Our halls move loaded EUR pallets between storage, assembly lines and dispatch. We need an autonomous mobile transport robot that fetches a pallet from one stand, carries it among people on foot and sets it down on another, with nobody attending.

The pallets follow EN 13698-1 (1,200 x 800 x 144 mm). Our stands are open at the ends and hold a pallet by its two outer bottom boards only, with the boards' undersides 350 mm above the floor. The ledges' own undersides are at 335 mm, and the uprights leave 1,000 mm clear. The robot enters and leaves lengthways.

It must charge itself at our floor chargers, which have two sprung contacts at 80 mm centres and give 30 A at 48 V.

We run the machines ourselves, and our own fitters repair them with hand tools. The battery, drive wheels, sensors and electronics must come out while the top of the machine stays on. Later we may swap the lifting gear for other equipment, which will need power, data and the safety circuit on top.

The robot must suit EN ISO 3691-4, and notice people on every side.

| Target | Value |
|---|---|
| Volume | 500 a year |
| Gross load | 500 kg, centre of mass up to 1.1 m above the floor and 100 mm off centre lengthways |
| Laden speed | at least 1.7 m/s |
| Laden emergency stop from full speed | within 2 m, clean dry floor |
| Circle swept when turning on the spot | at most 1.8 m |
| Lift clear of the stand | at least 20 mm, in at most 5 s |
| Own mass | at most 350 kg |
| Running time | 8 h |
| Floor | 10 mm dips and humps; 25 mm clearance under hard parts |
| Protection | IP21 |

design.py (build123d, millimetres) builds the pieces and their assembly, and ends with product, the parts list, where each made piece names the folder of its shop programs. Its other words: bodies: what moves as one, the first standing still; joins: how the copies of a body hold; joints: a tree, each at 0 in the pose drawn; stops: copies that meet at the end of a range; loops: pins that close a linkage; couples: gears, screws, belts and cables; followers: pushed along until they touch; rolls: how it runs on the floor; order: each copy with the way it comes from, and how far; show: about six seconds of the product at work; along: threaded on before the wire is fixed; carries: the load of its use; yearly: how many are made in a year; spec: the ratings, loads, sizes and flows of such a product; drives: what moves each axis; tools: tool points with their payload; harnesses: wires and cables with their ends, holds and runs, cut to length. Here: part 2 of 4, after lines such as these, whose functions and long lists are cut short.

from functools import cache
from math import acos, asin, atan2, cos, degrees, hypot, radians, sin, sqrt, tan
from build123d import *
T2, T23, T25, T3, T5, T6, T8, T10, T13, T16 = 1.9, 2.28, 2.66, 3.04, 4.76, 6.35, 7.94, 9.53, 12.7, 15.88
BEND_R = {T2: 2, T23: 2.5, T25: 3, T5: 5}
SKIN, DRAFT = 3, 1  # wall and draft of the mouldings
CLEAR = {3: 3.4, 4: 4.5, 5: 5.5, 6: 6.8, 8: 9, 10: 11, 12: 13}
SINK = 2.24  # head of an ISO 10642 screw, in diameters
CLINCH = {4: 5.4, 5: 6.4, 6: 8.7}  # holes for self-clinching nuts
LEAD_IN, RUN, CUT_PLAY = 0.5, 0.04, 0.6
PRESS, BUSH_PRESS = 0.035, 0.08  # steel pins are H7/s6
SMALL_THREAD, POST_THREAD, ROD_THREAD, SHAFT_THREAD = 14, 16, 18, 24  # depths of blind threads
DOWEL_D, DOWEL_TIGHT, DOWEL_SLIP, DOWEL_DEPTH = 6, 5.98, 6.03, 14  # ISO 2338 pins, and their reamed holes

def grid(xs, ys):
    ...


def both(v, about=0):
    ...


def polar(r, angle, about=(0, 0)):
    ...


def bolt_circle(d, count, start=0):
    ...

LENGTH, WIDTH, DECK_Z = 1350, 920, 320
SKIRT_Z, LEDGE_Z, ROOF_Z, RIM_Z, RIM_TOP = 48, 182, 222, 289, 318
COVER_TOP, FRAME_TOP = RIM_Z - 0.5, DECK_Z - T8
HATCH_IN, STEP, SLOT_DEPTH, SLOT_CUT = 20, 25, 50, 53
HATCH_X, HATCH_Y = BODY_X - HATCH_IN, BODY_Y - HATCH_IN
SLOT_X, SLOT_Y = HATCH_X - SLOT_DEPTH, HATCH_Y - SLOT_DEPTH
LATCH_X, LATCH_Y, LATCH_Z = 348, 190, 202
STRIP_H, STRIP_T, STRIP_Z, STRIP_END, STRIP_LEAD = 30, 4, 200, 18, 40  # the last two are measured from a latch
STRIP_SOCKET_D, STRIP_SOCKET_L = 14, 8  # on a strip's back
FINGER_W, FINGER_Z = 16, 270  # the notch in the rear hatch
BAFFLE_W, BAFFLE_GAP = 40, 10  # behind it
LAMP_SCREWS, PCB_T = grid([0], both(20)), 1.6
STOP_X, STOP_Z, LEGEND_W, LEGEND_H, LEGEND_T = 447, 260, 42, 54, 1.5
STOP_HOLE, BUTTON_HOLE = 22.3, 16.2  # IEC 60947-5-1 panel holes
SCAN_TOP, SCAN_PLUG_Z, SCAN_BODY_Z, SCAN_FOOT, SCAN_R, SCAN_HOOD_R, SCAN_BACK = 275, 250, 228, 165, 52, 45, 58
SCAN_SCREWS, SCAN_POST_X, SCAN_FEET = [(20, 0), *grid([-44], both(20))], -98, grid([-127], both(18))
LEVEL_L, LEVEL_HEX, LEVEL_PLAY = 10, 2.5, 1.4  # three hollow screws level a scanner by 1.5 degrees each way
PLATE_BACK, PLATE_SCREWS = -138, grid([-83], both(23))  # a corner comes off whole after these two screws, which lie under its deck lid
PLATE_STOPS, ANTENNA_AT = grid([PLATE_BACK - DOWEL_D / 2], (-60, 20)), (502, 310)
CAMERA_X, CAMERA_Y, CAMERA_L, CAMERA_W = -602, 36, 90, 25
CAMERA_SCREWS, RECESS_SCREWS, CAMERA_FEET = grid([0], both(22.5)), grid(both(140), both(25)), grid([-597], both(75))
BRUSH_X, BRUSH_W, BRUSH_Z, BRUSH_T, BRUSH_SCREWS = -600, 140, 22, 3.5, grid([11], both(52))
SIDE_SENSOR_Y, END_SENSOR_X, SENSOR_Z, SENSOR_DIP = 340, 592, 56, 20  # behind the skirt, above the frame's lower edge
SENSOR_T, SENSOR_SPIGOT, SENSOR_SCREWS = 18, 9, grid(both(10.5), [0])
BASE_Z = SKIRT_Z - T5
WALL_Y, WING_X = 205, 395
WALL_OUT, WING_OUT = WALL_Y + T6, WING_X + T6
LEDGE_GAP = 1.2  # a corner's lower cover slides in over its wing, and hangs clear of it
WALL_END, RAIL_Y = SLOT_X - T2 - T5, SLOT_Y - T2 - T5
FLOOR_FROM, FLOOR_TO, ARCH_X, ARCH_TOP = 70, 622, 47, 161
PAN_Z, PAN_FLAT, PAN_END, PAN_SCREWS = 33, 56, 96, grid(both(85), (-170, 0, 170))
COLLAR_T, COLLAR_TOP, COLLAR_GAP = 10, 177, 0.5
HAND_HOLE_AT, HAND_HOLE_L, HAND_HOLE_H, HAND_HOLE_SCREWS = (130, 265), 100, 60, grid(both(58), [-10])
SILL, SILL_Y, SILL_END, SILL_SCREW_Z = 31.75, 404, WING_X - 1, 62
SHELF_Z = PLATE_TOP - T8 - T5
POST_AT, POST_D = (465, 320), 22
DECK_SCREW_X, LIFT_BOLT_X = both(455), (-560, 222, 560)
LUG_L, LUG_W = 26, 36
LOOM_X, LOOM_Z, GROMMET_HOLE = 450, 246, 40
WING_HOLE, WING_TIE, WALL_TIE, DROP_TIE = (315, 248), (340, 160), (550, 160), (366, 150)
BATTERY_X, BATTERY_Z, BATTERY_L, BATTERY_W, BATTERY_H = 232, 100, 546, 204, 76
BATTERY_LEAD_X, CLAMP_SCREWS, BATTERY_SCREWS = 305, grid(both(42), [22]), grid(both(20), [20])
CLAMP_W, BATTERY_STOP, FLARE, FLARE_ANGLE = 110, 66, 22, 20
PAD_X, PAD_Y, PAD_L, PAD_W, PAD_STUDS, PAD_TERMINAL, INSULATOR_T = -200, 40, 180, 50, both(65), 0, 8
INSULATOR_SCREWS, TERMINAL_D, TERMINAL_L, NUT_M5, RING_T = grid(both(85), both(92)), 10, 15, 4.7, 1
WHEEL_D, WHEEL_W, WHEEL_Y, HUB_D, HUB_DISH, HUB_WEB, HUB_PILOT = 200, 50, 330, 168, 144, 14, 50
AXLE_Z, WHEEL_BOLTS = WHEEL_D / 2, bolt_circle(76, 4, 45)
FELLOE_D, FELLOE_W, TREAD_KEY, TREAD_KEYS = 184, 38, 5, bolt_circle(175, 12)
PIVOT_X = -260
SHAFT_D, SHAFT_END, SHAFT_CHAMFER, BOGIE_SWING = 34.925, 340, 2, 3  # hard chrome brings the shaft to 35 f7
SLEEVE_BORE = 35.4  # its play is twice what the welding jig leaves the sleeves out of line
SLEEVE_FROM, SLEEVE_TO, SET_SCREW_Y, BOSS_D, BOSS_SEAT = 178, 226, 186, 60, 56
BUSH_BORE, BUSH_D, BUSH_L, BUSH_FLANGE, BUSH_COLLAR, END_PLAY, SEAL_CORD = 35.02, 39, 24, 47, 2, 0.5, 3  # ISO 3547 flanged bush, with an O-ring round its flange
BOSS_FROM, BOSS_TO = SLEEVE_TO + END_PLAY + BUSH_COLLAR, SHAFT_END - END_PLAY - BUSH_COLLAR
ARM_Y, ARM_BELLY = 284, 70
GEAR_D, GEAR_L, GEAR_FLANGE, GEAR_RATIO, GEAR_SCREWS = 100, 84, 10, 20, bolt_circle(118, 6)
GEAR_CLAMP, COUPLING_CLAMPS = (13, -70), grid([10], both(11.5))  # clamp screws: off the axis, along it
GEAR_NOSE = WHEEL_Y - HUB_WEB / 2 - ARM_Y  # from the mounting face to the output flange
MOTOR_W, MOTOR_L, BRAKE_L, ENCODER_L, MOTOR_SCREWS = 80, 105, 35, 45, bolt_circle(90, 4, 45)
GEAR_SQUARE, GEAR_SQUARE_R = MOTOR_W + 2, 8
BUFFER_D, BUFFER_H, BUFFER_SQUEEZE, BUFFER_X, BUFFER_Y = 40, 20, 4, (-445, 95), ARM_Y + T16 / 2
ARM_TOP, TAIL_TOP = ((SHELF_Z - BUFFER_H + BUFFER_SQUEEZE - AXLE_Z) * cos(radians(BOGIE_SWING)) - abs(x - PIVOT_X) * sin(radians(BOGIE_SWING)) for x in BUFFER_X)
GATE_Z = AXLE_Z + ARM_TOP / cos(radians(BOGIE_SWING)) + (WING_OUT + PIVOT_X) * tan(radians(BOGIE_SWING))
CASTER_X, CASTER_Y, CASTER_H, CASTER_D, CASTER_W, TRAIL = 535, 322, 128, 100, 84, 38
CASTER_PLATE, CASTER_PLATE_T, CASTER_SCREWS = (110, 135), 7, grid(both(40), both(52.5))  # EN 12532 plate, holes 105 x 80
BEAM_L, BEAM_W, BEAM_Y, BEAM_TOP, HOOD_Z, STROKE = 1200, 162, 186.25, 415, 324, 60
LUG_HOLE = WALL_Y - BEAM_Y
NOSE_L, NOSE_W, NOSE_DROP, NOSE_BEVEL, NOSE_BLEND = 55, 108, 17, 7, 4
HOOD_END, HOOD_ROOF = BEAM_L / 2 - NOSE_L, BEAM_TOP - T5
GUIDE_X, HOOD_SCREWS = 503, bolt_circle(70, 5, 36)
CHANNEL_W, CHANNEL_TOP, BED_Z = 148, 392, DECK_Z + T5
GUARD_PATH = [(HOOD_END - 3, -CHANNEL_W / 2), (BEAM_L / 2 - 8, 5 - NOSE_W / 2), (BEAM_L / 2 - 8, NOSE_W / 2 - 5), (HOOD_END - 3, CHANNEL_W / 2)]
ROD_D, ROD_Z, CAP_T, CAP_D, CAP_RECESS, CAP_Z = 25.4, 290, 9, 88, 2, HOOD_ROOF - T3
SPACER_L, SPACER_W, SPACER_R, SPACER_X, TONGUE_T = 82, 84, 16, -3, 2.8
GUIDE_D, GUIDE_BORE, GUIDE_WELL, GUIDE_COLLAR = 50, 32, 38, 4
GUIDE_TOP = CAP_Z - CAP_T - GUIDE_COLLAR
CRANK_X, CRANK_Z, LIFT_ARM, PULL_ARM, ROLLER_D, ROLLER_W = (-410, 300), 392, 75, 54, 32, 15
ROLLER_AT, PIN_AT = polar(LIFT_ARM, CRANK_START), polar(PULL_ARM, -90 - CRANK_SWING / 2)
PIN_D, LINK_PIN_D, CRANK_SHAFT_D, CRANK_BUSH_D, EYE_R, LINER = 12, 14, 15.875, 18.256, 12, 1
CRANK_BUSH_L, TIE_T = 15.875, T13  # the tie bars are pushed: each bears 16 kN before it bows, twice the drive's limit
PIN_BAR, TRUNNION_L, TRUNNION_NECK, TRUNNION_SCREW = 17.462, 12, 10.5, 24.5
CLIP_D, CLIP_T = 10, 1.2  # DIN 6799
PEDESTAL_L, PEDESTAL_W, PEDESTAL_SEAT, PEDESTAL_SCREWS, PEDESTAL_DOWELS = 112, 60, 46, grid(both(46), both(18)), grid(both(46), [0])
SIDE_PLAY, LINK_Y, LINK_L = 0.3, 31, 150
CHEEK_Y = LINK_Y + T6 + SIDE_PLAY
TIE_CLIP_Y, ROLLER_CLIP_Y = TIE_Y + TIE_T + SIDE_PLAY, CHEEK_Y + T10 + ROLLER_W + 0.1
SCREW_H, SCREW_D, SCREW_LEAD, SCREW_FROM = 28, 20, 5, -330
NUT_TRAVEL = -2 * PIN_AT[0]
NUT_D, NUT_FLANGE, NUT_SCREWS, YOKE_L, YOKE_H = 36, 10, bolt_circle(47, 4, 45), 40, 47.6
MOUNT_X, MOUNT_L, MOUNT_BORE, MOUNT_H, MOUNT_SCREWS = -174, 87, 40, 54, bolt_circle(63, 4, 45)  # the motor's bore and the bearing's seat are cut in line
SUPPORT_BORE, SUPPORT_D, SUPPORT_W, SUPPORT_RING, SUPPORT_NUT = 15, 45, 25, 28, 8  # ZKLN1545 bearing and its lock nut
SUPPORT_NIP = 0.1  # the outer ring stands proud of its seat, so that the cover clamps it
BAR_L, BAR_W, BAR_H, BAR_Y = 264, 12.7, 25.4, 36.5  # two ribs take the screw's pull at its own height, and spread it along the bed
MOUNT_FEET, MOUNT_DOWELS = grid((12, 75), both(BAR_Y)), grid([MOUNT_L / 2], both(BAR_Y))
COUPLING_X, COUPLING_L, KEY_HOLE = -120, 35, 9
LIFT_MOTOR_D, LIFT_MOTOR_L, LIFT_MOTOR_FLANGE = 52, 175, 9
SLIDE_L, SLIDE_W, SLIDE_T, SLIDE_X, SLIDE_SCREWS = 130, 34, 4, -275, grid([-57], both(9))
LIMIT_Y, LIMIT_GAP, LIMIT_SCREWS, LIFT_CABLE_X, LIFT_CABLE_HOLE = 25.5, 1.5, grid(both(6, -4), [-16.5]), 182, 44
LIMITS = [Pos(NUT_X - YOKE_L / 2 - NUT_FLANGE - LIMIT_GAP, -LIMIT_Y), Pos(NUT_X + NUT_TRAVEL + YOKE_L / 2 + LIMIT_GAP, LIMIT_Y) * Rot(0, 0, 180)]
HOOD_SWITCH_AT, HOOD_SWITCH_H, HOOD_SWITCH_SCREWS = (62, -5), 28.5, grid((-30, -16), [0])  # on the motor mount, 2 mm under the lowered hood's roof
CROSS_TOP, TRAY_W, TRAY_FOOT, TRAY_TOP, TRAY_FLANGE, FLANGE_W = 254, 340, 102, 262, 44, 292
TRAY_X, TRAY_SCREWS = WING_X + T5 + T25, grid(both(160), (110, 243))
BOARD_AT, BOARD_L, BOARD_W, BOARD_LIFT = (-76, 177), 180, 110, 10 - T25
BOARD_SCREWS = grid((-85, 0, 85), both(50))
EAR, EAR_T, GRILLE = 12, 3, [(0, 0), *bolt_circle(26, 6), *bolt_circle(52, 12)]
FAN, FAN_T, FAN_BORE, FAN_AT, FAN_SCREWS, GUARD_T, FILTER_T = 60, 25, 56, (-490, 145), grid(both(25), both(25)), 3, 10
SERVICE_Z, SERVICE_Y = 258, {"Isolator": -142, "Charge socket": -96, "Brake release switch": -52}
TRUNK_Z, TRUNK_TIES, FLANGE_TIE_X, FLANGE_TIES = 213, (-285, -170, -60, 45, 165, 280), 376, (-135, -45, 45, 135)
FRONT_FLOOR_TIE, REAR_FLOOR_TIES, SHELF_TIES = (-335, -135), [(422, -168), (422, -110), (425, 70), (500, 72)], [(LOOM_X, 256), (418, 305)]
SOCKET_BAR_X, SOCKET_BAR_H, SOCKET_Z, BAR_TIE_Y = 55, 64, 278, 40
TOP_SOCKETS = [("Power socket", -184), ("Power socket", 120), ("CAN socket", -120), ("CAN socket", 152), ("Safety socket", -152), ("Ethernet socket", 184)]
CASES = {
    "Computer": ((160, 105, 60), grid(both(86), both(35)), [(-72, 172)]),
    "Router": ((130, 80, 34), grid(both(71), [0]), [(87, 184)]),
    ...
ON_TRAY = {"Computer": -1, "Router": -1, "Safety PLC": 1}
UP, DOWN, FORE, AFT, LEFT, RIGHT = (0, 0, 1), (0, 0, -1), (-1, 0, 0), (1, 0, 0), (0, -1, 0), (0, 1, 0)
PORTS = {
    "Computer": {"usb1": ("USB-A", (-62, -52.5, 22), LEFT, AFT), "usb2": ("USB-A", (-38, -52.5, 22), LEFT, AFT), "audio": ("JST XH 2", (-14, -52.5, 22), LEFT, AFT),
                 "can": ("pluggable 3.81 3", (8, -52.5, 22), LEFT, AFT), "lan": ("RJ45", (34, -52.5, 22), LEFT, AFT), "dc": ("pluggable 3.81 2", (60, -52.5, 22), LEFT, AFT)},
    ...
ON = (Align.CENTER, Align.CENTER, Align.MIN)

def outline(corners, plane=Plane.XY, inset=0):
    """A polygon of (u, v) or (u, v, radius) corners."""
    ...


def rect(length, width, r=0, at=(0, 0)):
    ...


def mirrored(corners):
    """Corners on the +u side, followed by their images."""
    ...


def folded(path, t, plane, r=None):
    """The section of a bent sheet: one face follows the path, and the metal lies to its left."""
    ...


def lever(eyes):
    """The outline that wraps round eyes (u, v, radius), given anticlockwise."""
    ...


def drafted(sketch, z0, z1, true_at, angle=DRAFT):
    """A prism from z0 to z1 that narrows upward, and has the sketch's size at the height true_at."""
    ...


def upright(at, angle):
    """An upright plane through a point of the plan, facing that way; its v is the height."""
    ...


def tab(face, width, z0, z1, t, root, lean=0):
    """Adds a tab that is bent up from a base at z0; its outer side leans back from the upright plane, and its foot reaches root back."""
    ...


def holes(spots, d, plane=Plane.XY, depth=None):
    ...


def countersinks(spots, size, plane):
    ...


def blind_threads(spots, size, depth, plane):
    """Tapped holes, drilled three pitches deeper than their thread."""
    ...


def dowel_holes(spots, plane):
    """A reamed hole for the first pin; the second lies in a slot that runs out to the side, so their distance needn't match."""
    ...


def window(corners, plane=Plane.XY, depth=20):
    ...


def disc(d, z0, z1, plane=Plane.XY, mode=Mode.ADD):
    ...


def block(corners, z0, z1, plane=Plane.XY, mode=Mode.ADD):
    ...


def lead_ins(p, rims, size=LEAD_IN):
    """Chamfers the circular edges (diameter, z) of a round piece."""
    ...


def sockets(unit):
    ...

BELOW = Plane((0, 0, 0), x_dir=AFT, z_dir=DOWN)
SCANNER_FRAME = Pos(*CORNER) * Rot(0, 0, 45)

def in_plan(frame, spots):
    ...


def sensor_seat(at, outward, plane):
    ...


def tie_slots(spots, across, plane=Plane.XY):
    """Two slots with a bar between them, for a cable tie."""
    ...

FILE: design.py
def make_finger_baffle():
    """Stands behind the rear hatch's notch: a fingertip can hook in, but gets no further."""
    face, top = HATCH_X - T2 - BAFFLE_GAP, RIM_Z + 4
    with BuildPart() as p:
        extrude(folded([(face, FINGER_Z - 12), (face, top), (WALL_END + T5, top)], T25, Plane.XZ), BAFFLE_W / 2, both=True)
    return p.part


def make_hand_hole_cover():
    with BuildPart() as p:
        block(rect(HAND_HOLE_L + 32, HAND_HOLE_H + 12, 6), 0, T2)
        holes(HAND_HOLE_SCREWS, CLEAR[4])
    return p.part


def make_belly_pan():
    """Closes the bay under the drive motors; it is dished for their swing."""
    with BuildPart() as p:
        extrude(folded(mirrored([(PAN_END, BASE_Z), (FLOOR_FROM, BASE_Z), (PAN_FLAT, PAN_Z)]), T2, Plane.XZ), WALL_Y - 1, both=True)
        holes(PAN_SCREWS, CLEAR[4] + CUT_PLAY)
    return p.part


def wing(bogie):
    ledge = LEDGE_Z - SKIN - LEDGE_GAP
    gate = [(ARM_Y - 8, BASE_Z), (ARM_Y - 8, GATE_Z, 6), (ARM_Y + T16 + 8, GATE_Z, 6), (ARM_Y + T16 + 8, BASE_Z)]
    with BuildPart() as p:
        block([(WALL_OUT, BASE_Z), *(gate if bogie else []), (SILL_Y + 4, BASE_Z), (SILL_Y + 4, ledge, 5), (SLOT_Y - 5, ledge, 3), (SLOT_Y - 5, FRAME_TOP - 48),
               (RAIL_Y, FRAME_TOP - 45), (RAIL_Y, FRAME_TOP), (WALL_OUT, FRAME_TOP)], -T6 / 2, T6 / 2, Plane.YZ)
        holes([WING_HOLE], GROMMET_HOLE, Plane.YZ)
        sensor_seat(SIDE_SENSOR_Y, 1, Plane.YZ)
        tie_slots([WING_TIE], "x", Plane.YZ)
    return p.part


def make_front_wing():
    return wing(True)


def make_rear_wing():
    return wing(False)


def make_cross_member():
    with BuildPart() as p:
        block(mirrored([(WALL_Y - 12, TRAY_FOOT - 4, 12), (WALL_Y - 12, SKIRT_Z), (WALL_Y, SKIRT_Z), (WALL_Y, CROSS_TOP)]), WING_X, WING_X + T5, Plane.YZ)
        window(rect(TRAY_W + 4, BOARD_W, 6, (0, BOARD_AT[1])), Plane.YZ.offset(WING_X), 8)
        holes(TRAY_SCREWS, 5, Plane.YZ.offset(WING_X), 8)
    return p.part


def floor(end):
    with BuildPart() as p:
        block(rect(FLOOR_TO - FLOOR_FROM, 2 * WALL_Y, 3, (end * (FLOOR_TO + FLOOR_FROM) / 2, 0)), 0, T5)
        holes([spot for unit, (_, screws, places) in CASES.items() if unit not in ON_TRAY for at in places if at[0] * end > 0 for spot in in_plan(Pos(*at), screws)], 4)
        holes([(x, y) for x, y in PAN_SCREWS if x * end > 0], 4)
        if end > 0:
            tie_slots(REAR_FLOOR_TIES, "y")
        else:
            window(rect(PAD_L, 2 * PAD_Y + PAD_W + 20, 10, (PAD_X, 0)))
            holes(in_plan(Pos(PAD_X, 0), INSULATOR_SCREWS) + CAMERA_FEET, 5)
            holes(in_plan(Pos(BRUSH_X, 0), BRUSH_SCREWS), 4)
            holes(in_plan(Pos(*CASES["Loudspeaker"][2][0]), GRILLE), 8.5)
            holes(grid([PIVOT_X], both(SET_SCREW_Y)), 11)
            tie_slots([FRONT_FLOOR_TIE], "x")
    return p.part


def make_front_floor():
    return floor(-1)


def make_rear_floor():
    return floor(1)


def rail(half, latch, top):
    """A bar under the deck's edge, with an ear for each of a hatch's fasteners."""
    foot, neck = LATCH_Z - 14, FRAME_TOP - 42
    beyond = [(latch + 18, foot, 6), (latch + 18, neck, 6), (half, neck)] if half - latch > 30 else [(half, foot)]
    with BuildPart() as p:
        block(mirrored([(latch - 18, neck, 10), (latch - 18, foot, 6), *beyond, (half, top)]), -T5, 0, Plane.XZ)
        holes(grid(both(latch), [LATCH_Z]), CLINCH[6], Plane.XZ)
    return p.part


def make_side_rail():
    return rail(WING_OUT, LATCH_X, FRAME_TOP)


def make_end_rail():
    return rail(WALL_Y, LATCH_Y, FRAME_TOP - T13 - 2)


def make_rear_rail():
    """Also the panel for the isolator, the charge socket and the brake release."""
    spots = [(-y, SERVICE_Z) for y in SERVICE_Y.values()]
    with BuildPart() as p:
        add(make_end_rail())
        block([(spots[-1][0] - 24, SERVICE_Z + 24), (spots[-1][0] - 24, SERVICE_Z - 24, 8), (LATCH_Y, SERVICE_Z - 24), (LATCH_Y, SERVICE_Z + 24)], -T5, 0, Plane.XZ)
        holes(spots, STOP_HOLE, Plane.XZ)
    return p.part


def make_sill():
    """Screwed on, so that a drive wheel can be drawn off its gearbox."""
    with BuildPart() as p:
        block([(0, 0), (SILL, 0), (SILL, T5), (T5, T5), (T5, SILL), (0, SILL)], -SILL_END, SILL_END, Plane.YZ)
        holes(grid(both(WING_X - LUG_HOLE), [SILL_SCREW_Z - BASE_Z]), CLEAR[8], Plane.XZ)
    return p.part


def make_socket_bar():
    with BuildPart() as p:
        block(mirrored([(WALL_Y, FRAME_TOP - SOCKET_BAR_H), (WALL_Y, FRAME_TOP)]), -T5, 0, Plane.YZ)
        holes([(y, SOCKET_Z) for _, y in TOP_SOCKETS], STOP_HOLE, Plane.YZ)
        tie_slots(grid(both(BAR_TIE_Y), [SOCKET_Z]), "y", Plane.YZ)
    return p.part


def make_corner_shelf():
    x, y = SLOT_X - 5, SLOT_Y - 5
    with BuildPart() as p:
        block([(WING_OUT, WALL_OUT + 8), (WING_OUT + 8, WALL_OUT), (x, WALL_OUT), (x, y - SLOT_CUT + 2, 5), (x - SLOT_CUT + 2, y, 5), (WING_OUT, y)], -T5 / 2, T5 / 2)
        holes(in_plan(SCANNER_FRAME, PLATE_SCREWS), 8)
        holes(in_plan(SCANNER_FRAME, PLATE_STOPS), DOWEL_TIGHT)
        holes([(-BUFFER_X[0], BUFFER_Y)], 8)
        holes([POST_AT], 12 + CUT_PLAY)
        tie_slots(SHELF_TIES, "x")
    return p.part


def make_deck_post():
    height = FRAME_TOP - SHELF_Z - T5
    with BuildPart() as p:
        disc(POST_D, 0, height)
        disc(12, -4, 0)
        lead_ins(p, [(POST_D, height), (12, -4)])
        blind_threads([(0, 0)], 8, POST_THREAD, Plane.XY.offset(height))
    return p.part


def lug(thread):
    with BuildPart() as p:
        block([(-LUG_L / 2, 0), (-LUG_L / 2, -LUG_W, 8), (LUG_L / 2, -LUG_W, 8), (LUG_L / 2, 0)], -T13, 0)
        holes([(0, -LUG_HOLE)], thread)
    return p.part


def make_deck_lug():
    return lug(8)


def make_sill_lug():
    return lug(8)


def make_lift_lug():
    return lug(10)


def make_buffer_lug():
    reach = BUFFER_Y - WALL_OUT
    with BuildPart() as p:
        block(mirrored([(40, 0), (BUFFER_D / 2, reach + BUFFER_D / 2 + 2, 10)]), 0, T13)
        holes([(0, reach)], 8)
    return p.part


def make_rear_caster_seat():
    x0, y0, x1, y1 = WING_OUT - CASTER_X, WALL_OUT - CASTER_Y, CASTER_PLATE[0] / 2, CASTER_PLATE[1] / 2
    with BuildPart() as p:
        block([(x0, y0 + 10), (x0 + 10, y0), (WALL_END - CASTER_X, y0), (x1, -y1, 10), (x1, y1, 12), (x0, y1)], -T13 / 2, T13 / 2)
        holes(CASTER_SCREWS, 10)
    return p.part


def make_pivot_sleeve():
    z0, z1 = SLEEVE_FROM - WALL_OUT, SLEEVE_TO - WALL_OUT
    with BuildPart() as p:
        disc(BOSS_SEAT, z0, 0)
        disc(BOSS_D, 0, z1)
        Hole(SLEEVE_BORE / 2)
        lead_ins(p, [(BOSS_SEAT, z0), (BOSS_D, z1), (SLEEVE_BORE, z0), (SLEEVE_BORE, z1)], 1)
        disc(8, 0, BOSS_D, Plane((0, 0, SET_SCREW_Y - WALL_OUT), z_dir=AFT), Mode.SUBTRACT)
    return p.part


def make_battery_tray():
    """Flared at the left end. The stop at the right end meets the handle of a battery that comes the wrong way round."""
    half, mouth, end, (run, spread) = BATTERY_W / 2 + 1 + T25, -BATTERY_L / 2 - 32, BATTERY_L / 2 - 8, polar(FLARE, FLARE_ANGLE)
    with BuildPart() as p:
        extrude(folded([(half, mouth), (half, mouth - 6), (half + spread, mouth - 6 - run)][::-1], T25, Plane.XY.offset(5)), 20)
        mirror(about=Plane.YZ)
        extrude(folded([(-half, 25), (-half, -T25), (half, -T25), (half, 25)], T25, Plane.XZ.offset(-end)), end - mouth)
        extrude(folded([(mouth - 6 - run, -T25 - spread), (mouth - 6, -T25), (mouth, -T25)], T25, Plane.YZ), half - 8, both=True)
        tab(upright((0, BATTERY_L / 2 + T25), 90), CLAMP_W, -T25, BATTERY_STOP, T25, 12)
        holes([(x, -BATTERY_L / 2 - y) for x, y in CLAMP_SCREWS], CLINCH[5])
        holes(BATTERY_SCREWS, CLEAR[5], Plane.XZ)
    return p.part


def make_battery_clamp():
    with BuildPart() as p:
        tab(upright((0, 0), -90), CLAMP_W, 0, 30, T25, 31)
        holes(CLAMP_SCREWS, CLEAR[5])
        holes(BATTERY_SCREWS, CLEAR[5], Plane.XZ)
    return p.part


def make_pad_insulator():
    with BuildPart() as p:
        block(rect(PAD_L + 24, 208, 10), -INSULATOR_T, 0)
        holes(INSULATOR_SCREWS + grid(PAD_STUDS, both(PAD_Y)), CLEAR[5])
        holes(grid([PAD_TERMINAL], both(PAD_Y)), CLEAR[TERMINAL_D])
    return p.part


def make_charging_pad():
    with BuildPart() as p:
        block(rect(PAD_L, PAD_W, 12), 0, T5)
        countersinks(grid((PAD_TERMINAL, *PAD_STUDS), [0]), 5, BELOW)
    return p.part


def on_tray(end, y, z):
    """A unit's seat on a tray, with its sockets upward."""
    return Plane((end * TRAY_X, y, z), x_dir=(0, -end, 0), z_dir=(end, 0, 0))


def tray(end):
    """An upright electronics tray; the loom is tied along its flange, which ends short to let the branches down."""
    section = Plane((0, 0, 0), x_dir=(end, 0, 0), z_dir=(0, -end, 0))
    with BuildPart() as p:
        extrude(folded([(TRAY_X, TRAY_FOOT), (TRAY_X, TRAY_TOP), (TRAY_X - TRAY_FLANGE, TRAY_TOP)], T25, section), FLANGE_W / 2, both=True)
        block(mirrored([(TRAY_W / 2, TRAY_FOOT, 3), (TRAY_W / 2, CROSS_TOP - 2, 6)]), *sorted((end * (TRAY_X - T25), end * TRAY_X)), Plane.YZ)
        holes(TRAY_SCREWS, CLEAR[5], Plane.YZ.offset(end * TRAY_X), 5)
        for unit in (unit for unit, where in ON_TRAY.items() if where == end):
            holes(CASES[unit][1], CLINCH[4], on_tray(end, *CASES[unit][2][0]), 5)
        if end > 0:
            holes(BOARD_SCREWS, 4.2, on_tray(end, *BOARD_AT), 5)
        tie_slots(grid([end * FLANGE_TIE_X], FLANGE_TIES), "x", Plane.XY.offset(TRAY_TOP))
    return p.part


def make_front_tray():
    return tray(-1)


def make_rear_tray():
    return tray(1)


def make_power_board():
    with BuildPart() as p:
        block(rect(BOARD_L, BOARD_W, 3), 0, PCB_T)
        holes(BOARD_SCREWS, 3.2)
    return p.part


# ======== Bogies and wheels
def make_bogie_arm(seat_d=GEAR_D):
    """Drawn about its pivot; the drive axle lies toward +x, the caster toward -x."""
    axle, heel, tail = -PIVOT_X, -CASTER_X - PIVOT_X + CASTER_PLATE[0] / 2, BUFFER_X[1] - PIVOT_X + BUFFER_D / 2 + 4
    seat = CASTER_H + T13 - AXLE_Z
    with BuildPart() as p:
        block([(heel - 80, seat), (heel, seat), (heel, seat - T13), (heel + 45, seat - 26, 30), (-25, -45, 40), (axle - 40, -ARM_BELLY, 100), (axle + 74, -ARM_BELLY, 62),
               (axle + 74, 10, 30), (tail, TAIL_TOP - 22, 8), (tail, TAIL_TOP, 4), (axle - 40, TAIL_TOP), (0, ARM_TOP), (heel - 40, ARM_TOP, 20), (heel - 80, seat + 12)], 0, T16)
        holes([(0, 0)], BOSS_SEAT + CUT_PLAY)
        holes([(axle, 0)], seat_d)
        holes(in_plan(Pos(axle, 0), GEAR_SCREWS), 8)
    return p.part


def make_bogie_boss(bore=BUSH_D):
    z0, z1, seat = BOSS_FROM - ARM_Y, BOSS_TO - ARM_Y, BOSS_SEAT - 0.06
    with BuildPart() as p:
        disc(BOSS_D, z0, 0)
        disc(seat, 0, z1)
        Hole(bore / 2)
        lead_ins(p, [(BOSS_D, z0), (seat, z1)], 1)
        lead_ins(p, [(bore, z0), (bore, z1)], 1 + (BUSH_D - bore) / 2)
    return p.part


def make_front_caster_seat():
    with BuildPart() as p:
        block(rect(*CASTER_PLATE, 12), 0, T13)
        holes(CASTER_SCREWS, 10)
    return p.part


def flanged_bush(bore, d, length, collar_d, collar):
    with BuildPart() as p:
        disc(d, -length, 0)
        disc(collar_d, 0, collar)
        Hole(bore / 2)
        lead_ins(p, [(d, -length), (bore, -length), (bore, collar)])
    return p.part


def make_bogie_bush():
    return flanged_bush(BUSH_BORE, BUSH_D, BUSH_L, BUSH_FLANGE, BUSH_COLLAR)


def make_pivot_seal():
    with BuildPart() as p:
        Torus((BUSH_FLANGE + SEAL_CORD) / 2, SEAL_CORD / 2)
    return p.part


COLLAR_OUTLINE = mirrored([(PAN_FLAT, PAN_Z - AXLE_Z, 3), (PAN_FLAT, COLLAR_TOP - AXLE_Z, 12)])
COLLAR_OPENING = rect(GEAR_SQUARE, GEAR_SQUARE, GEAR_SQUARE_R)


def make_drive_collar():
    """Soft foam that rides on the gearbox and shuts the wall's arch from inside; its foot stands on the belly pan."""
    with BuildPart() as p:
        block(COLLAR_OUTLINE, 0, COLLAR_T)
        window(COLLAR_OPENING)
    return p.part


def make_pivot_shaft():
    with BuildPart() as p:
        disc(SHAFT_D, -SHAFT_END, SHAFT_END)
        lead_ins(p, grid([SHAFT_D], both(SHAFT_END)), SHAFT_CHAMFER)
        for end in (Plane.XY, BELOW):
            blind_threads([(0, 0)], 12, SHAFT_THREAD, end.offset(SHAFT_END))
    return p.part


def washer(d, bore, t):
    with BuildPart() as p:
        disc(d, 0, t)
        Hole(bore / 2)
    return p.part


def make_pivot_washer():
    return washer(BOSS_SEAT, CLEAR[12], T6)


def make_wheel_hub():
    with BuildPart() as p:
        Cylinder(HUB_D / 2, WHEEL_W)
        Cylinder(FELLOE_D / 2, FELLOE_W)
        holes(TREAD_KEYS, TREAD_KEY)
        for side in (Plane.XY, BELOW):
            disc(HUB_DISH, HUB_WEB / 2, WHEEL_W, side, Mode.SUBTRACT)
        Hole(HUB_PILOT / 2)
        lead_ins(p, grid([HUB_DISH], (*both(HUB_WEB / 2), *both(WHEEL_W / 2))), 3)
        lead_ins(p, grid([HUB_PILOT], both(HUB_WEB / 2)), 1)
        holes(WHEEL_BOLTS, CLEAR[10])
    return p.part


def make_wheel_tread():
    """Polyurethane of 92 Shore A, moulded round the hub's rim and keyed through its holes."""
    with BuildPart() as p:
        Cylinder(WHEEL_D / 2, WHEEL_W)
        fillet(p.edges().filter_by(GeomType.CIRCLE), 5)
        Hole(HUB_D / 2)
        add(make_wheel_hub(), mode=Mode.SUBTRACT)
    return p.part


# ======== Lift
def make_hood():
    """It only rests on its rollers, so that nothing but its own weight closes the gap to the deck."""
    half = BEAM_W / 2
    with BuildPart() as p:
        extrude(folded([(half, HOOD_Z), (half, BEAM_TOP), (-half, BEAM_TOP), (-half, HOOD_Z)], T5, Plane.YZ, 7), HOOD_END, both=True)
        countersinks([(s * (GUIDE_X + x), y) for s in both(1) for x, y in HOOD_SCREWS], 5, Plane.XY.offset(BEAM_TOP))
    return p.part


NOSE_BACK = Plane((0.1, 0, HOOD_Z), z_dir=(1, 0, -0.01))


@cache
def nose_body(inset):
    """A beam's end: tapered in plan, sloped on top, bevelled between the two."""
    taper, slope = (BEAM_W - NOSE_W) / 2 / NOSE_L, Plane((0, 0, BEAM_TOP), z_dir=(NOSE_DROP, 0, NOSE_L))
    plan = [(-20, -BEAM_W / 2 - 20 * taper), (NOSE_L, -NOSE_W / 2), (NOSE_L, NOSE_W / 2), (-20, BEAM_W / 2 + 20 * taper)]
    with BuildPart() as p:
        add(drafted(outline(plan, inset=inset), HOOD_Z - inset, BEAM_TOP + 20, HOOD_Z + 20))
        split(bisect_by=slope.offset(-inset), keep=Keep.BOTTOM)
        chamfer([e for e in p.faces().sort_by(Axis.Z)[-1].edges() if abs(e.center().Y) > 1], NOSE_BEVEL - 0.55 * inset)
        fillet(p.faces().sort_by(Axis.X)[-1].edges().sort_by(Axis.Z)[1:], NOSE_BLEND - inset)
    return p.part


def make_beam_nose():
    cap_x = GUIDE_X - HOOD_END
    with BuildPart() as p:
        add(nose_body(0))
        add(nose_body(SKIN), mode=Mode.SUBTRACT)
        block(rect(2 * SKIN, 136), HOOD_ROOF, BEAM_TOP - 2)
        split(bisect_by=NOSE_BACK)
        # The tongue closes round a steel spacer, which the hood's screws pass through
        tail, under = cap_x + SPACER_X - SPACER_L / 2 - 10, HOOD_ROOF - TONGUE_T
        block([(SKIN, -68), (SKIN, 68), (tail, SPACER_W / 2 + 8, 20), (tail, -SPACER_W / 2 - 8, 20)], under, HOOD_ROOF)
        block(rect(SPACER_L + 0.4, SPACER_W + 0.4, SPACER_R, (cap_x + SPACER_X, 0)), under, HOOD_ROOF, mode=Mode.SUBTRACT)
    return p.part


def make_lift_channel():
    half, (root, _), (tip, tip_y) = CHANNEL_W / 2, GUARD_PATH[0], GUARD_PATH[2]
    neck, bed = half - T5 - BEND_R[T5] - 1, Plane.XY.offset(BED_Z)
    with BuildPart() as p:
        extrude(folded([(-half, CHANNEL_TOP), (-half, DECK_Z), (half, DECK_Z), (half, CHANNEL_TOP)], T5, Plane.YZ), root, both=True)
        block(mirrored([(tip - 29, -neck), (tip, -tip_y, 5), (tip, tip_y, 5), (tip - 29, neck)]), DECK_Z, BED_Z)
        holes(grid(both(GUIDE_X), [0]), GUIDE_WELL + 6 + CUT_PLAY, bed, 6)
        holes([(LIFT_CABLE_X, 0)], LIFT_CABLE_HOLE, bed, 6)
        holes(grid(LIFT_BOLT_X, [0]), CLEAR[10], bed, 6)
        holes(in_plan(Pos(SLIDE_X, 0), SLIDE_SCREWS) + [spot for at in LIMITS for spot in in_plan(at, LIMIT_SCREWS)], 4, bed, 6)
        for x in CRANK_X:
            holes(in_plan(Pos(x, 0), PEDESTAL_SCREWS), 6, bed, 6)
            holes(in_plan(Pos(x, 0), PEDESTAL_DOWELS), DOWEL_TIGHT, bed, 6)
    return p.part


def make_channel_end():
    with BuildPart() as p:
        extrude(folded([(GUARD_PATH[0][0] + 1.5, GUARD_PATH[0][1] + 0.7), *GUARD_PATH[1:3], (GUARD_PATH[3][0] + 1.5, GUARD_PATH[3][1] - 0.7)], T25, Plane.XY), CHANNEL_TOP - BED_Z)
    return p.part


def make_thrust_bar():
    with BuildPart() as p:
        Box(BAR_L, BAR_W, BAR_H)
        blind_threads([(x - BAR_L / 2, 0) for x, y in MOUNT_FEET[::2]], 6, SMALL_THREAD, Plane.XY.offset(BAR_H / 2))
        holes([(MOUNT_DOWELS[0][0] - BAR_L / 2, 0)], DOWEL_TIGHT)
    return p.part


def make_guide_housing():
    top, shoulder, spigot = GUIDE_TOP - BED_Z, ROD_Z + STROKE - BED_Z, GUIDE_WELL + 6
    with BuildPart() as p:
        disc(GUIDE_D, 0, top)
        disc(spigot, -4, 0)
        Hole(GUIDE_BORE / 2)
        disc(GUIDE_WELL, -4, shoulder, mode=Mode.SUBTRACT)  # its shoulder ends the stroke
        lead_ins(p, [(GUIDE_D, top), (GUIDE_BORE, top), (spigot, -4), (GUIDE_WELL, -4)])
    return p.part


def make_guide_bush():
    return flanged_bush(ROD_D + CUT_PLAY, GUIDE_BORE + BUSH_PRESS, 42, 42, GUIDE_COLLAR)  # the play takes up the welded housings' spacing


def make_guide_rod():
    length = CAP_Z - CAP_T + CAP_RECESS - ROD_Z
    with BuildPart() as p:
        disc(ROD_D, 0, length)
        lead_ins(p, grid([ROD_D], (0, length)))
        for end in (Plane.XY.offset(length), BELOW):
            blind_threads([(0, 0)], 8, ROD_THREAD, end)
    return p.part


def make_guide_cap():
    with BuildPart() as p:
        disc(CAP_D, -CAP_T, 0)
        disc(ROD_D + 0.1, -CAP_T, CAP_RECESS - CAP_T, mode=Mode.SUBTRACT)
        lead_ins(p, [(CAP_D, 0), (CAP_D, -CAP_T), (ROD_D + 0.1, -CAP_T)])
        countersinks([(0, 0)], 8, Plane.XY)
        holes(HOOD_SCREWS, 5)
    return p.part

def make_nose_spacer():
    with BuildPart() as p:
        block(rect(SPACER_L, SPACER_W, SPACER_R, (SPACER_X, 0)), 0, T3)
        holes(HOOD_SCREWS, CLEAR[5])
    return p.part


def make_stop_washer():
    return washer(GUIDE_WELL - 2, CLEAR[8], T6)


def pedestal_section():
    half, base, arch = PEDESTAL_L / 2, BED_Z - CRANK_Z, (NUT_TRAVEL + PIN_BAR) / 2 + 0.2
    side = [(arch, base + 32, 9), (arch, base, 1), (half, base, 1), (half, base + PEDESTAL_SEAT, 3), (38, base + PEDESTAL_SEAT, 3)]
    return outline([*side, (0, 25.5, 16), *mirrored(side)[len(side):]])


def make_crank_pedestal():
    """An arch, so that the crank pin swings through beneath the shaft; its legs are the stops behind the limit switches."""
    with BuildPart() as p:
        extrude(pedestal_section(), PEDESTAL_W / 2, both=True)
        Hole(CRANK_BUSH_D / 2)
        lead_ins(p, grid([CRANK_BUSH_D], both(PEDESTAL_W / 2)))
        holes(PEDESTAL_SCREWS, CLEAR[6], Plane.XZ)
        dowel_holes(PEDESTAL_DOWELS, Plane.XZ.offset(CRANK_Z - BED_Z))
    return p.part


def make_crank_bush():
    return washer(CRANK_BUSH_D, CRANK_SHAFT_D + RUN, CRANK_BUSH_L)


def make_crank_spacer():
    return washer(25, CRANK_SHAFT_D + SIDE_PLAY, CHEEK_Y - PEDESTAL_W / 2 - SIDE_PLAY)


def make_crank_cheek():
    with BuildPart() as p:
        extrude(lever([(0, 0, 16), (*PIN_AT, EYE_R), (*ROLLER_AT, 13)]), T10 / 2, both=True)
        holes([(0, 0), PIN_AT, ROLLER_AT], PIN_D)
        lead_ins(p, grid([PIN_D], both(T10 / 2)))
    return p.part


def crank_pin(steps, clip=None):
    """A pin that is alike at both ends: (diameter, half length) from the middle out, and the inner side of a clip's groove."""
    with BuildPart() as p:
        for d, half in steps:
            Cylinder(d / 2, 2 * half)
        lead_ins(p, grid([steps[-1][0]], both(steps[-1][1])))
        for end in (Plane.XY, BELOW) if clip else ():
            disc(PIN_D, clip, clip + CLIP_T + 0.05, end, Mode.SUBTRACT)
            disc(CLIP_D, clip, clip + CLIP_T + 0.05, end)
    return p.part


def make_crank_shaft():
    return crank_pin([(CRANK_SHAFT_D, CHEEK_Y), (PIN_D + PRESS, CHEEK_Y + T10)])


def make_crank_pin():
    return crank_pin([(PIN_BAR, LINK_Y - SIDE_PLAY), (LINK_PIN_D - RUN, CHEEK_Y), (PIN_D + PRESS, CHEEK_Y + T10), (PIN_D - RUN, TIE_CLIP_Y + 4)], TIE_CLIP_Y)


def make_roller_axle():
    return crank_pin([(PIN_BAR, CHEEK_Y), (PIN_D + PRESS, CHEEK_Y + T10), (PIN_D, ROLLER_CLIP_Y + 4)], ROLLER_CLIP_Y)


def flat_link(length, pin, t):
    with BuildPart() as p:
        with BuildSketch(), Locations((length / 2, 0)):
            SlotCenterToCenter(length, 2 * EYE_R)
        extrude(amount=t / 2, both=True)
        holes([(0, 0), (length, 0)], pin + 2 * LINER)
    return p.part


def make_tie_bar():
    return flat_link(CRANK_X[1] - CRANK_X[0], PIN_D, TIE_T)


def make_pull_link():
    return flat_link(LINK_L, LINK_PIN_D, T6)


def make_nut_yoke():
    """Drawn along the screw; the ball nut's flange bears on its top face."""
    with BuildPart() as p:
        block(rect(2 * (LINK_Y - SIDE_PLAY), YOKE_H, 2), -YOKE_L / 2, YOKE_L / 2)
        Hole(NUT_D / 2)
        lead_ins(p, [(NUT_D, YOKE_L / 2)])
        blind_threads(NUT_SCREWS, 6, SMALL_THREAD, Plane.XY.offset(YOKE_L / 2))
        holes([(0, 0)], PIN_D, Plane.YZ)
        holes(grid(both(TRUNNION_SCREW), [0]), 5, Plane.XZ.offset(YOKE_H / 2), YOKE_H / 2)
    return p.part


def make_trunnion():
    """Slides into the yoke; a set screw in its groove keeps it there."""
    neck, groove = T6 + 2 * SIDE_PLAY, both(2.6, TRUNNION_SCREW + SIDE_PLAY - LINK_Y)
    with BuildPart() as p:
        disc(PIN_D - RUN, -TRUNNION_L, 0)
        disc(PIN_D, *groove, mode=Mode.SUBTRACT)
        disc(TRUNNION_NECK, *groove)
        disc(LINK_PIN_D - RUN, 0, neck)
        disc(20, neck, neck + 5)
        lead_ins(p, [(PIN_D - RUN, -TRUNNION_L), (20, neck + 5)])
    return p.part


def make_slide_strip():
    with BuildPart() as p:
        block(rect(SLIDE_L, SLIDE_W, 4), 0, SLIDE_T)
        holes(SLIDE_SCREWS, CLEAR[4])
    return p.part


def mount_section():
    inner, outer, seat = BAR_Y - BAR_W / 2 - 1, BAR_Y + BAR_W / 2, BAR_H - SCREW_H
    return outline(mirrored([(inner, -MOUNT_H / 2, 3), (inner, seat), (outer, seat, 1), (outer, MOUNT_H / 2, 1)]))


def make_motor_mount():
    """Drawn along the screw, from the bearing cover's face to the motor's; its wings lie on the thrust bars."""
    top = Plane((0, MOUNT_H / 2, 0), x_dir=UP, z_dir=RIGHT)
    with BuildPart() as p:
        extrude(mount_section(), MOUNT_L)
        Hole(MOUNT_BORE / 2)
        disc(SUPPORT_D, 0, SUPPORT_W - SUPPORT_NIP, mode=Mode.SUBTRACT)
        lead_ins(p, [(SUPPORT_D, 0), (MOUNT_BORE, MOUNT_L)])
        for end in (BELOW, Plane.XY.offset(MOUNT_L)):
            blind_threads(MOUNT_SCREWS, 5, SMALL_THREAD, end)
        holes(MOUNT_FEET, CLEAR[6], top)
        holes(in_plan(Pos(*HOOD_SWITCH_AT), HOOD_SWITCH_SCREWS), 4, top, MOUNT_H / 2)
        holes([(COUPLING_X - MOUNT_X + z, x) for x, z in COUPLING_CLAMPS], KEY_HOLE, top, MOUNT_H / 2)
        dowel_holes([(y, x) for x, y in MOUNT_DOWELS], Plane.XZ.offset(SCREW_H - BAR_H))
    return p.part


def make_bearing_cover():
    with BuildPart() as p:
        block(rect(MOUNT_H + 4, MOUNT_H + 1, 3), 0, T8)
        Hole(SUPPORT_D / 2 - 5)
        holes(MOUNT_SCREWS, CLEAR[5])
    return p.part


# ======== Bought units
def clamp_hub(screw, z0, z1):
    """Slits a hub, and sinks an M4 screw across the slit."""
    block(rect(20, 1, 0, (12, 0)), z0, z1, mode=Mode.SUBTRACT)
    seat = Plane((screw[0], 0, screw[1]), z_dir=RIGHT)
    for d, y0, y1 in ((4, -20, 0), (CLEAR[4], 0, 4), (7.4, 4, 20)):
        disc(d, y0, y1, seat, Mode.SUBTRACT)


def make_gearbox():
    """The case of the planetary wheel gearbox; z = 0 bears on the arm, the wheel lies toward +z."""
    with BuildPart() as p:
        disc(GEAR_D - 0.04, 14 - GEAR_L, GEAR_NOSE - 14.5)
        disc(134, -GEAR_FLANGE, 0)
        block(rect(GEAR_SQUARE, GEAR_SQUARE, GEAR_SQUARE_R), -GEAR_L, 14 - GEAR_L)
        disc(80, -50, GEAR_NOSE, mode=Mode.SUBTRACT)
        disc(70, -GEAR_L, 4 - GEAR_L, mode=Mode.SUBTRACT)
        Hole(18)
        disc(9, 0, GEAR_D, Plane((GEAR_CLAMP[0], 0, GEAR_CLAMP[1]), z_dir=RIGHT), Mode.SUBTRACT)  # way in to the clamp screw
        disc(40, GEAR_CLAMP[1] - 5, GEAR_CLAMP[1] + 5, mode=Mode.SUBTRACT)
        holes(GEAR_SCREWS, CLEAR[8], depth=GEAR_FLANGE)
        holes(MOTOR_SCREWS, 6, Plane.XY.offset(-GEAR_L), 13)
    return p.part


def make_gearbox_output():
    with BuildPart() as p:
        disc(79.9, -49.9, GEAR_NOSE - 14)
        disc(96, GEAR_NOSE - 14.4, GEAR_NOSE)
        disc(HUB_PILOT - 0.05, GEAR_NOSE, GEAR_NOSE + HUB_WEB)
        lead_ins(p, [(HUB_PILOT - 0.05, GEAR_NOSE + HUB_WEB)], 2)
        disc(16.1, -50, -25, mode=Mode.SUBTRACT)
        holes(WHEEL_BOLTS, 10, Plane.XY.offset(GEAR_NOSE), 13.5)
    return p.part


def make_gearbox_input():
    with BuildPart() as p:
        disc(35.9, 5 - GEAR_L, -50)
        disc(16, -50, -26)
        disc(19, -GEAR_L, 31 - GEAR_L, mode=Mode.SUBTRACT)
        clamp_hub(GEAR_CLAMP, -GEAR_L, 31 - GEAR_L)
    return p.part


def make_drive_motor():
    with BuildPart() as p:
        block(rect(MOTOR_W, MOTOR_W, 6), -MOTOR_L, 0)
        for x, y in MOTOR_SCREWS:  # flutes for the flange's screws
            block(rect(28, 28, 7, (x * 1.22, y * 1.22)), -MOTOR_L, -10, mode=Mode.SUBTRACT)
        disc(69.95, 0, 3)
        disc(32, 30, 56, Plane((0, 0, PORTS["Drive motor"]["power"][1][2]), z_dir=FORE))
        disc(41, 12 - MOTOR_L, -15, mode=Mode.SUBTRACT)
        Hole(9.55)
        holes(MOTOR_SCREWS, CLEAR[6])
        sockets("Drive motor")
    return p.part


def make_drive_rotor():
    with BuildPart() as p:
        disc(19, -MOTOR_L - BRAKE_L - 8, 30)
        disc(40, 12.1 - MOTOR_L, -15.1)
    return p.part


def make_drive_brake():
    return washer(74, 19.1, BRAKE_L)


def make_drive_encoder():
    with BuildPart() as p:
        disc(70, -ENCODER_L, 0)
        lead_ins(p, [(70, -ENCODER_L)], 2)
        for _, (x, _, z), *_ in PORTS["Drive encoder"].values():
            disc(19, 25, -x, Plane((0, 0, z), z_dir=FORE))
        Hole(9.55, 9)
        sockets("Drive encoder")
    return p.part


def make_caster_plate():
    with BuildPart() as p:
        block(rect(*CASTER_PLATE, 12), CASTER_H - CASTER_PLATE_T, CASTER_H)
        disc(88, CASTER_H - 17, CASTER_H)
        disc(60, CASTER_H - 17, CASTER_H - CASTER_PLATE_T, mode=Mode.SUBTRACT)
        disc(72, CASTER_H - 13, CASTER_H - CASTER_PLATE_T, mode=Mode.SUBTRACT)
        holes(CASTER_SCREWS, CLEAR[10], Plane.XY.offset(CASTER_H))
    return p.part


def make_caster_fork():
    crown = CASTER_H - 17.1
    with BuildPart() as p:
        disc(88, crown - 7, crown)
        disc(59.9, crown, crown + 5)
        disc(71.9, crown + 4.2, crown + 10)
        block([(-38, crown - 6), (TRAIL - 16, CASTER_D / 2 - 18, 14), (TRAIL + 20, CASTER_D / 2 - 18, 14), (42, crown - 6)], -7, 7, Plane.XZ)
        holes([(TRAIL, CASTER_D / 2)], 15.1, Plane.XZ)
    return p.part


def make_caster_wheels():
    with BuildPart() as p:
        for side in (Plane.XY, BELOW):
            disc(CASTER_D, 9, CASTER_W / 2, side)
        fillet(p.edges().filter_by(GeomType.CIRCLE), 4)
        for side in (Plane.XY, BELOW):
            disc(72, CASTER_W / 2 - 6, CASTER_W, side, Mode.SUBTRACT)
            disc(30, 7.1, CASTER_W / 2 - 1, side)
        Cylinder(7.5, 20)
    return p.part


def make_buffer():
    with BuildPart() as p:
        disc(BUFFER_D, 0, BUFFER_H)
        disc(8, -10, 0)
    return p.part


def make_battery():
    with BuildPart() as p:
        block(rect(BATTERY_W, BATTERY_H, 4, (0, BATTERY_H / 2)), -BATTERY_L / 2, BATTERY_L / 2, Plane.XZ)
        chamfer(p.faces().sort_by(Axis.Y)[-1].edges(), 2.5)
        grip = -BATTERY_L / 2
        extrude(folded([(-70, grip), (-70, grip - 38), (35, grip - 38), (35, grip)], 9, Plane.XY.offset(48), 5), 14)
        for y in both(BATTERY_L / 2):
            holes(BATTERY_SCREWS, 5, Plane.XZ.offset(y), 12)
        sockets("Battery")
    return p.part


def cased(unit, fins=0, cone=False):
    """A unit in its case, standing on a base with screw ears."""
    (length, width, height), screws, _ = CASES[unit]
    with BuildPart() as p:
        block(rect(length, width, 3), 0, height)
        for spot in screws:
            block(rect(EAR + 1, EAR + 1, 0, spot), 0, EAR_T)
        holes(screws, CLEAR[4], depth=EAR_T)
        if fins:
            with Locations((length / 4 * (unit == "Drive controller"), 0, height)), GridLocations(9, 0, fins, 1):
                Box(5, width, 16, mode=Mode.SUBTRACT)
        if cone:
            Cone(width / 2 - 4, 10, 10, align=ON, mode=Mode.SUBTRACT)
        sockets(unit)
    return p.part


def make_fan():
    with BuildPart() as p:
        block(rect(FAN, FAN, 4), 0, FAN_T)
        Hole(FAN_BORE / 2)
        disc(26, 0, FAN_T)
        with Locations((0, 0, FAN_T / 2)), PolarLocations(20, 7):
            Box(17, 1.2, 16, rotation=(40, 0, 0))
        holes(FAN_SCREWS, CLEAR[4])
        sockets("Fan")
    return p.part


def make_fan_guard():
    with BuildPart() as p:
        block(rect(FAN, FAN, 4), 0, GUARD_T)
        for d in (56, 42, 28):
            disc(d, 0, GUARD_T, mode=Mode.SUBTRACT)
            disc(d - 10, 0, GUARD_T)
        with PolarLocations(0, 2, 45, 180):
            Box(FAN, 2, GUARD_T, align=ON)
        holes(FAN_SCREWS, CLEAR[4])
    return p.part


def make_fan_filter():
    """Its mat is drawn out upward by the tab, behind the front hatch."""
    with BuildPart() as p:
        block(rect(FAN, FAN, 4), 0, FILTER_T)
        Hole(FAN_BORE / 2)
        with Locations((0, 0, FILTER_T / 2)), PolarLocations(0, 2, 0, 180), GridLocations(0, 8, 1, 6):
            Box(FAN - 2, 0.8, 2)
        block(rect(8, 20, 0, (FAN / 2 + 4, 0)), *both(1, FILTER_T / 2))
        holes(FAN_SCREWS, CLEAR[4])
    return p.part


def make_scanner():
    """Hung upside down, so that its optics look through the slot."""
    with BuildPart() as p:
        block([(-SCAN_BACK, -SCAN_R, 22), (SCAN_R, -SCAN_R, SCAN_R - 1), (SCAN_R, SCAN_R, SCAN_R - 1), (-SCAN_BACK, SCAN_R, 22)], SCAN_BODY_Z, SCAN_TOP)
        revolve(outline([(0, SCAN_FOOT), (SCAN_HOOD_R, SCAN_FOOT, 3), (SCAN_HOOD_R, LEDGE_Z + 6, 30), (32, SCAN_BODY_Z), (0, SCAN_BODY_Z)], Plane.XZ), Axis.Z)
        holes(SCAN_SCREWS, 4, Plane.XY.offset(SCAN_TOP), 10)
        sockets("Scanner")
    return p.part


def make_camera():
    with BuildPart() as p:
        block(rect(CAMERA_W, CAMERA_L, 10), 0, CAMERA_W)
        for y, d in ((30, 7), (14, 9), (-10, 12), (-30, 9)):  # colour lens, two imagers and the projector
            holes([(0, y)], d, Plane.XY.offset(CAMERA_W), 1.5)
        holes(CAMERA_SCREWS, 3, depth=5)
        sockets("Camera")
    return p.part


def make_proximity_sensor():
    """Looks along +x; two screws aim it, and its socket passes through the plate."""
    with BuildPart() as p:
        block(rect(28, 14, 1), 0, SENSOR_T)
        disc(SENSOR_SPIGOT, -10, 0)
        holes(SENSOR_SCREWS, CLEAR[3])
        holes(grid(both(3), [SENSOR_T - 4]), 4.5, Plane.YZ.offset(14), 0.8)
        sockets("Proximity sensor")
    return p.part


def make_levelling_screw():
    with BuildPart() as p:
        disc(8, LEVEL_HEX - LEVEL_L, 0)
        block(hexagon(10), 0, LEVEL_HEX)
        Hole(CLEAR[4] / 2)
    return p.part


def make_brush():
    """Sweeps the charger's contacts ahead of the pads."""
    with BuildPart() as p:
        block([(-3, 0), (-3, -9), (-1.5, -9), (-2.5, BRUSH_Z - BASE_Z), (2.5, BRUSH_Z - BASE_Z), (1.5, -9), (3, -9), (3, -BRUSH_T), (18, -BRUSH_T), (18, 0)], -BRUSH_W / 2, BRUSH_W / 2, Plane.XZ)
        holes(BRUSH_SCREWS, CLEAR[4])
    return p.part


def top_socket(unit):
    with BuildPart() as p:
        disc(22, PORTS[unit]["inner"][1][2], PORTS[unit]["outer"][1][2])
        disc(27, 0, 3)
        sockets(unit)
    return p.part


def make_antenna():
    with BuildPart() as p:
        disc(20, 0, 16)
        disc(10, 16, 62)
        fillet(p.edges().group_by(Axis.Z)[-1], 4)
        disc(6, -7, 0)
    return p.part


def make_stop_button():
    with BuildPart() as p:
        revolve(outline([(0, -36), (11, -36), (11, 0), (14.5, 0), (14.5, 8), (11, 9), (11, 13), (17, 14), (17, 24, 3), (0, 26)], Plane.XZ), Axis.Z)
        sockets("Stop button")
    return p.part


def make_legend_plate():
    with BuildPart() as p:
        block(rect(LEGEND_W, LEGEND_H, 6), 0, LEGEND_T)
        Hole(STOP_HOLE / 2)
    return p.part


def panel_device(unit, thread, bezel, handle=None):
    """A switch or socket with a threaded barrel; a handle is (width, length, height)."""
    with BuildPart() as p:
        disc(thread, next(iter(PORTS[unit].values()))[1][2], 0)
        disc(bezel, 0, 3)
        lead_ins(p, [(bezel, 3)], 1)
        if handle:
            block(rect(*handle[:2], 1), 3, 3 + handle[2])
        else:
            disc(thread - 3, 3, 4.5)
        if unit == "Charge socket":
            holes(grid(both(4.5), [0]), 5, depth=12)
        sockets(unit)
    return p.part


def make_hatch_fastener():
    with BuildPart() as p:
        disc(26, 0, 4)
        lead_ins(p, [(26, 4)], 1.5)
        disc(18, 2.5, 4, mode=Mode.SUBTRACT)  # a groove parts the centre from its bezel
        disc(15, 2.5, 4)
        disc(6, -12, 0)
        block(bolt_circle(5.8, 6), 1, 4, mode=Mode.SUBTRACT)
    return p.part


def status_strip(unit, latch):
    with BuildPart() as p:
        block([(0, -STRIP_H / 2), (STRIP_T, -STRIP_H / 2, 2), (STRIP_T, STRIP_H / 2, 2), (0, STRIP_H / 2)], STRIP_END - latch, latch - STRIP_END, Plane.YZ)
        disc(STRIP_SOCKET_D, 0, STRIP_SOCKET_L, Plane((latch - STRIP_LEAD, 0, 0), z_dir=LEFT))
        sockets(unit)
    return p.part


def grommet(hole, wall, blind=False):
    with BuildPart() as p:
        Cylinder(hole / 2, wall)
        for side in (Plane.XY, BELOW):
            disc(hole + 4, wall / 2, wall / 2 + 2, side)
        Hole(hole / 2 - 3)
        lead_ins(p, grid([hole - 6], both(wall / 2 + 2)), 1.5)
        if blind:
            Cylinder(hole / 2 - 1, 1.5)
    return p.part


def make_ball_screw():
    shoulder = MOUNT_X - SUPPORT_NIP
    with BuildPart() as p:
        disc(SCREW_D, SCREW_FROM, shoulder, Plane.YZ)
        disc(SUPPORT_BORE, shoulder, COUPLING_X - COUPLING_L / 2, Plane.YZ)
        disc(12, shoulder, COUPLING_X - 3, Plane.YZ)
    return p.part


def make_ball_nut():
    with BuildPart() as p:
        disc(58, 0, NUT_FLANGE)
        Box(60, 44, 40, mode=Mode.INTERSECT)
        disc(NUT_D - 0.04, -YOKE_L, 0)
        Hole(SCREW_D / 2 + 0.03)
        holes(NUT_SCREWS, 6.6)
    return p.part


def make_screw_support():
    """The outer ring of the double-row thrust bearing, with its balls and seals."""
    return washer(SUPPORT_D, SUPPORT_RING + 0.1, SUPPORT_W)


def make_support_rings():
    return washer(SUPPORT_RING, SUPPORT_BORE, SUPPORT_W)


def make_support_nut():
    with BuildPart() as p:
        add(washer(25, SUPPORT_BORE, SUPPORT_NUT))
        with PolarLocations(12.5, 4):
            Box(4, 3, SUPPORT_NUT, align=ON, mode=Mode.SUBTRACT)
    return p.part


def make_coupling():
    with BuildPart() as p:
        Cylinder(13, COUPLING_L)
        for side in (Plane.XY, BELOW):
            disc(32, 5, COUPLING_L / 2, side)
        Hole(6)
        for screw in COUPLING_CLAMPS:
            clamp_hub(screw, *both(9, screw[1]))
    return p.part


def make_lift_motor():
    """Planetary gear, motor, brake, encoder and drive in one case; the shaft points to -x."""
    with BuildPart() as p:
        disc(LIFT_MOTOR_D, 0, 55, Plane.YZ)
        disc(LIFT_MOTOR_D - 3, 55, LIFT_MOTOR_L, Plane.YZ)
        block(rect(LIFT_MOTOR_D, 68, 4, (0, 8)), LIFT_MOTOR_L - 50, LIFT_MOTOR_L, Plane.YZ)
        block(rect(MOUNT_H, MOUNT_H, 3), 0, LIFT_MOTOR_FLANGE, Plane.YZ)
        for y, z in MOUNT_SCREWS:  # flutes for the flange's screws
            block(rect(18, 10, 4.5, (1.18 * y, z)), LIFT_MOTOR_L - 50, LIFT_MOTOR_L, Plane.YZ, Mode.SUBTRACT)
        disc(MOUNT_BORE - RUN, -3, 0, Plane.YZ)
        holes([(0, 0)], 12.1, Plane.YZ, 25)
        disc(20.1, 10, 20.2, Plane.YZ, Mode.SUBTRACT)
        holes(MOUNT_SCREWS, CLEAR[5], Plane.YZ, LIFT_MOTOR_FLANGE)
        sockets("Lift motor")
    return p.part


def make_lift_motor_shaft():
    with BuildPart() as p:
        disc(12, COUPLING_X + 3 - MOUNT_X - MOUNT_L, 24, Plane.YZ)
        disc(20, 10.1, 20.1, Plane.YZ)
    return p.part


def make_roller_race():
    with BuildPart() as p:
        Cylinder(9.98, ROLLER_W)
        for side in (Plane.XY, BELOW):
            disc(25, ROLLER_W / 2 - 1.5, ROLLER_W / 2, side)
        Hole(PIN_D / 2)
    return p.part


def make_roller():
    with BuildPart() as p:
        Cylinder(ROLLER_D / 2, ROLLER_W - 1)
        for side in (Plane.XY, BELOW):
            disc(25.2, ROLLER_W / 2 - 1.6, ROLLER_W, side, Mode.SUBTRACT)
        Hole(10.02)
    return p.part


def liner(bore, length):
    with BuildPart() as p:
        Cylinder(bore / 2 + LINER, length)
        Hole(bore / 2 + 0.01)
    return p.part


def make_limit_switch():
    """Faces the oncoming nut along +x, and trips at 2 mm; its slots set the place, and its lead leaves either end of the foot."""
    with BuildPart() as p:
        block(rect(8, 6, 0, (-4, 0)), 0, SCREW_H + 4)
        block(rect(8, 12, 0, (-4, -6)), 0, SLIDE_T)
        block(rect(26, 11, 1, (-4, -15.5)), 0, SLIDE_T)
        for spot in LIMIT_SCREWS:
            window(rect(8.5, CLEAR[4], 2, spot))
    return p.part


def make_hood_switch():
    """Looks up at the hood's roof, and loses it when the hood stays up."""
    with BuildPart() as p:
        block(rect(12, 12, 1), 0, HOOD_SWITCH_H)
        block(rect(36, 11, 1, (-18, 0)), 0, SLIDE_T)
        holes(HOOD_SWITCH_SCREWS, CLEAR[4])
    return p.part


# ======== Standard parts
KEY = {3: 2.5, 4: 3, 5: 4, 6: 5, 8: 6, 10: 8}
SMALL_KEY = {3: 2, 4: 2.5, 5: 3, 6: 4, 8: 5}


def hexagon(across_flats):
    return bolt_circle(across_flats / cos(radians(30)), 6)


def cap_screw(d, length):
    with BuildPart() as p:
        disc({3: 5.5, 4: 7, 5: 8.5, 6: 10, 8: 13, 10: 16}[d], 0, d)
        disc(d, -length, 0)
        block(hexagon(KEY[d]), 0.45 * d, d, mode=Mode.SUBTRACT)
    return p.part


def button_screw(d, length):
    r, h = {4: 3.8, 5: 4.75, 6: 5.25}[d], 0.55 * d
    with BuildPart() as p:
        revolve(outline([(0, -length), (d / 2, -length), (d / 2, 0), (r, 0), (r, 0.2 * h), (0.78 * r, 0.66 * h), (0.42 * r, h), (0, h)], Plane.XZ), Axis.Z)
        block(hexagon(SMALL_KEY[d]), 0.4 * h, h, mode=Mode.SUBTRACT)
    return p.part


def sunk_screw(d, length):
    with BuildPart() as p:
        revolve(outline([(0, -length), (d / 2, -length), (d / 2, (1 - SINK) * d / 2), (SINK * d / 2, 0), (0, 0)], Plane.XZ), Axis.Z)
        block(hexagon(SMALL_KEY[d]), -0.44 * d, 0, mode=Mode.SUBTRACT)
    return p.part


def hex_bolt(d, length, flats, head):
    with BuildPart() as p:
        block(hexagon(flats), 0, head)
        disc(d, -length, 0)
    return p.part


def make_lock_nut_m5():
    with BuildPart() as p:
        block(hexagon(8), 0, NUT_M5)
        disc(7, NUT_M5, 6.2)
        Hole(2.5)
    return p.part


def clinch_nut(d, body, height):
    with BuildPart() as p:
        disc(body, 0, height)
        disc(CLINCH[d], -0.9, 0)
        Hole(d / 2)
    return p.part


def set_screw(d, length):
    with BuildPart() as p:
        disc(d, -length, 0)
        block(hexagon(d / 2), -0.4 * length, 0, mode=Mode.SUBTRACT)
    return p.part
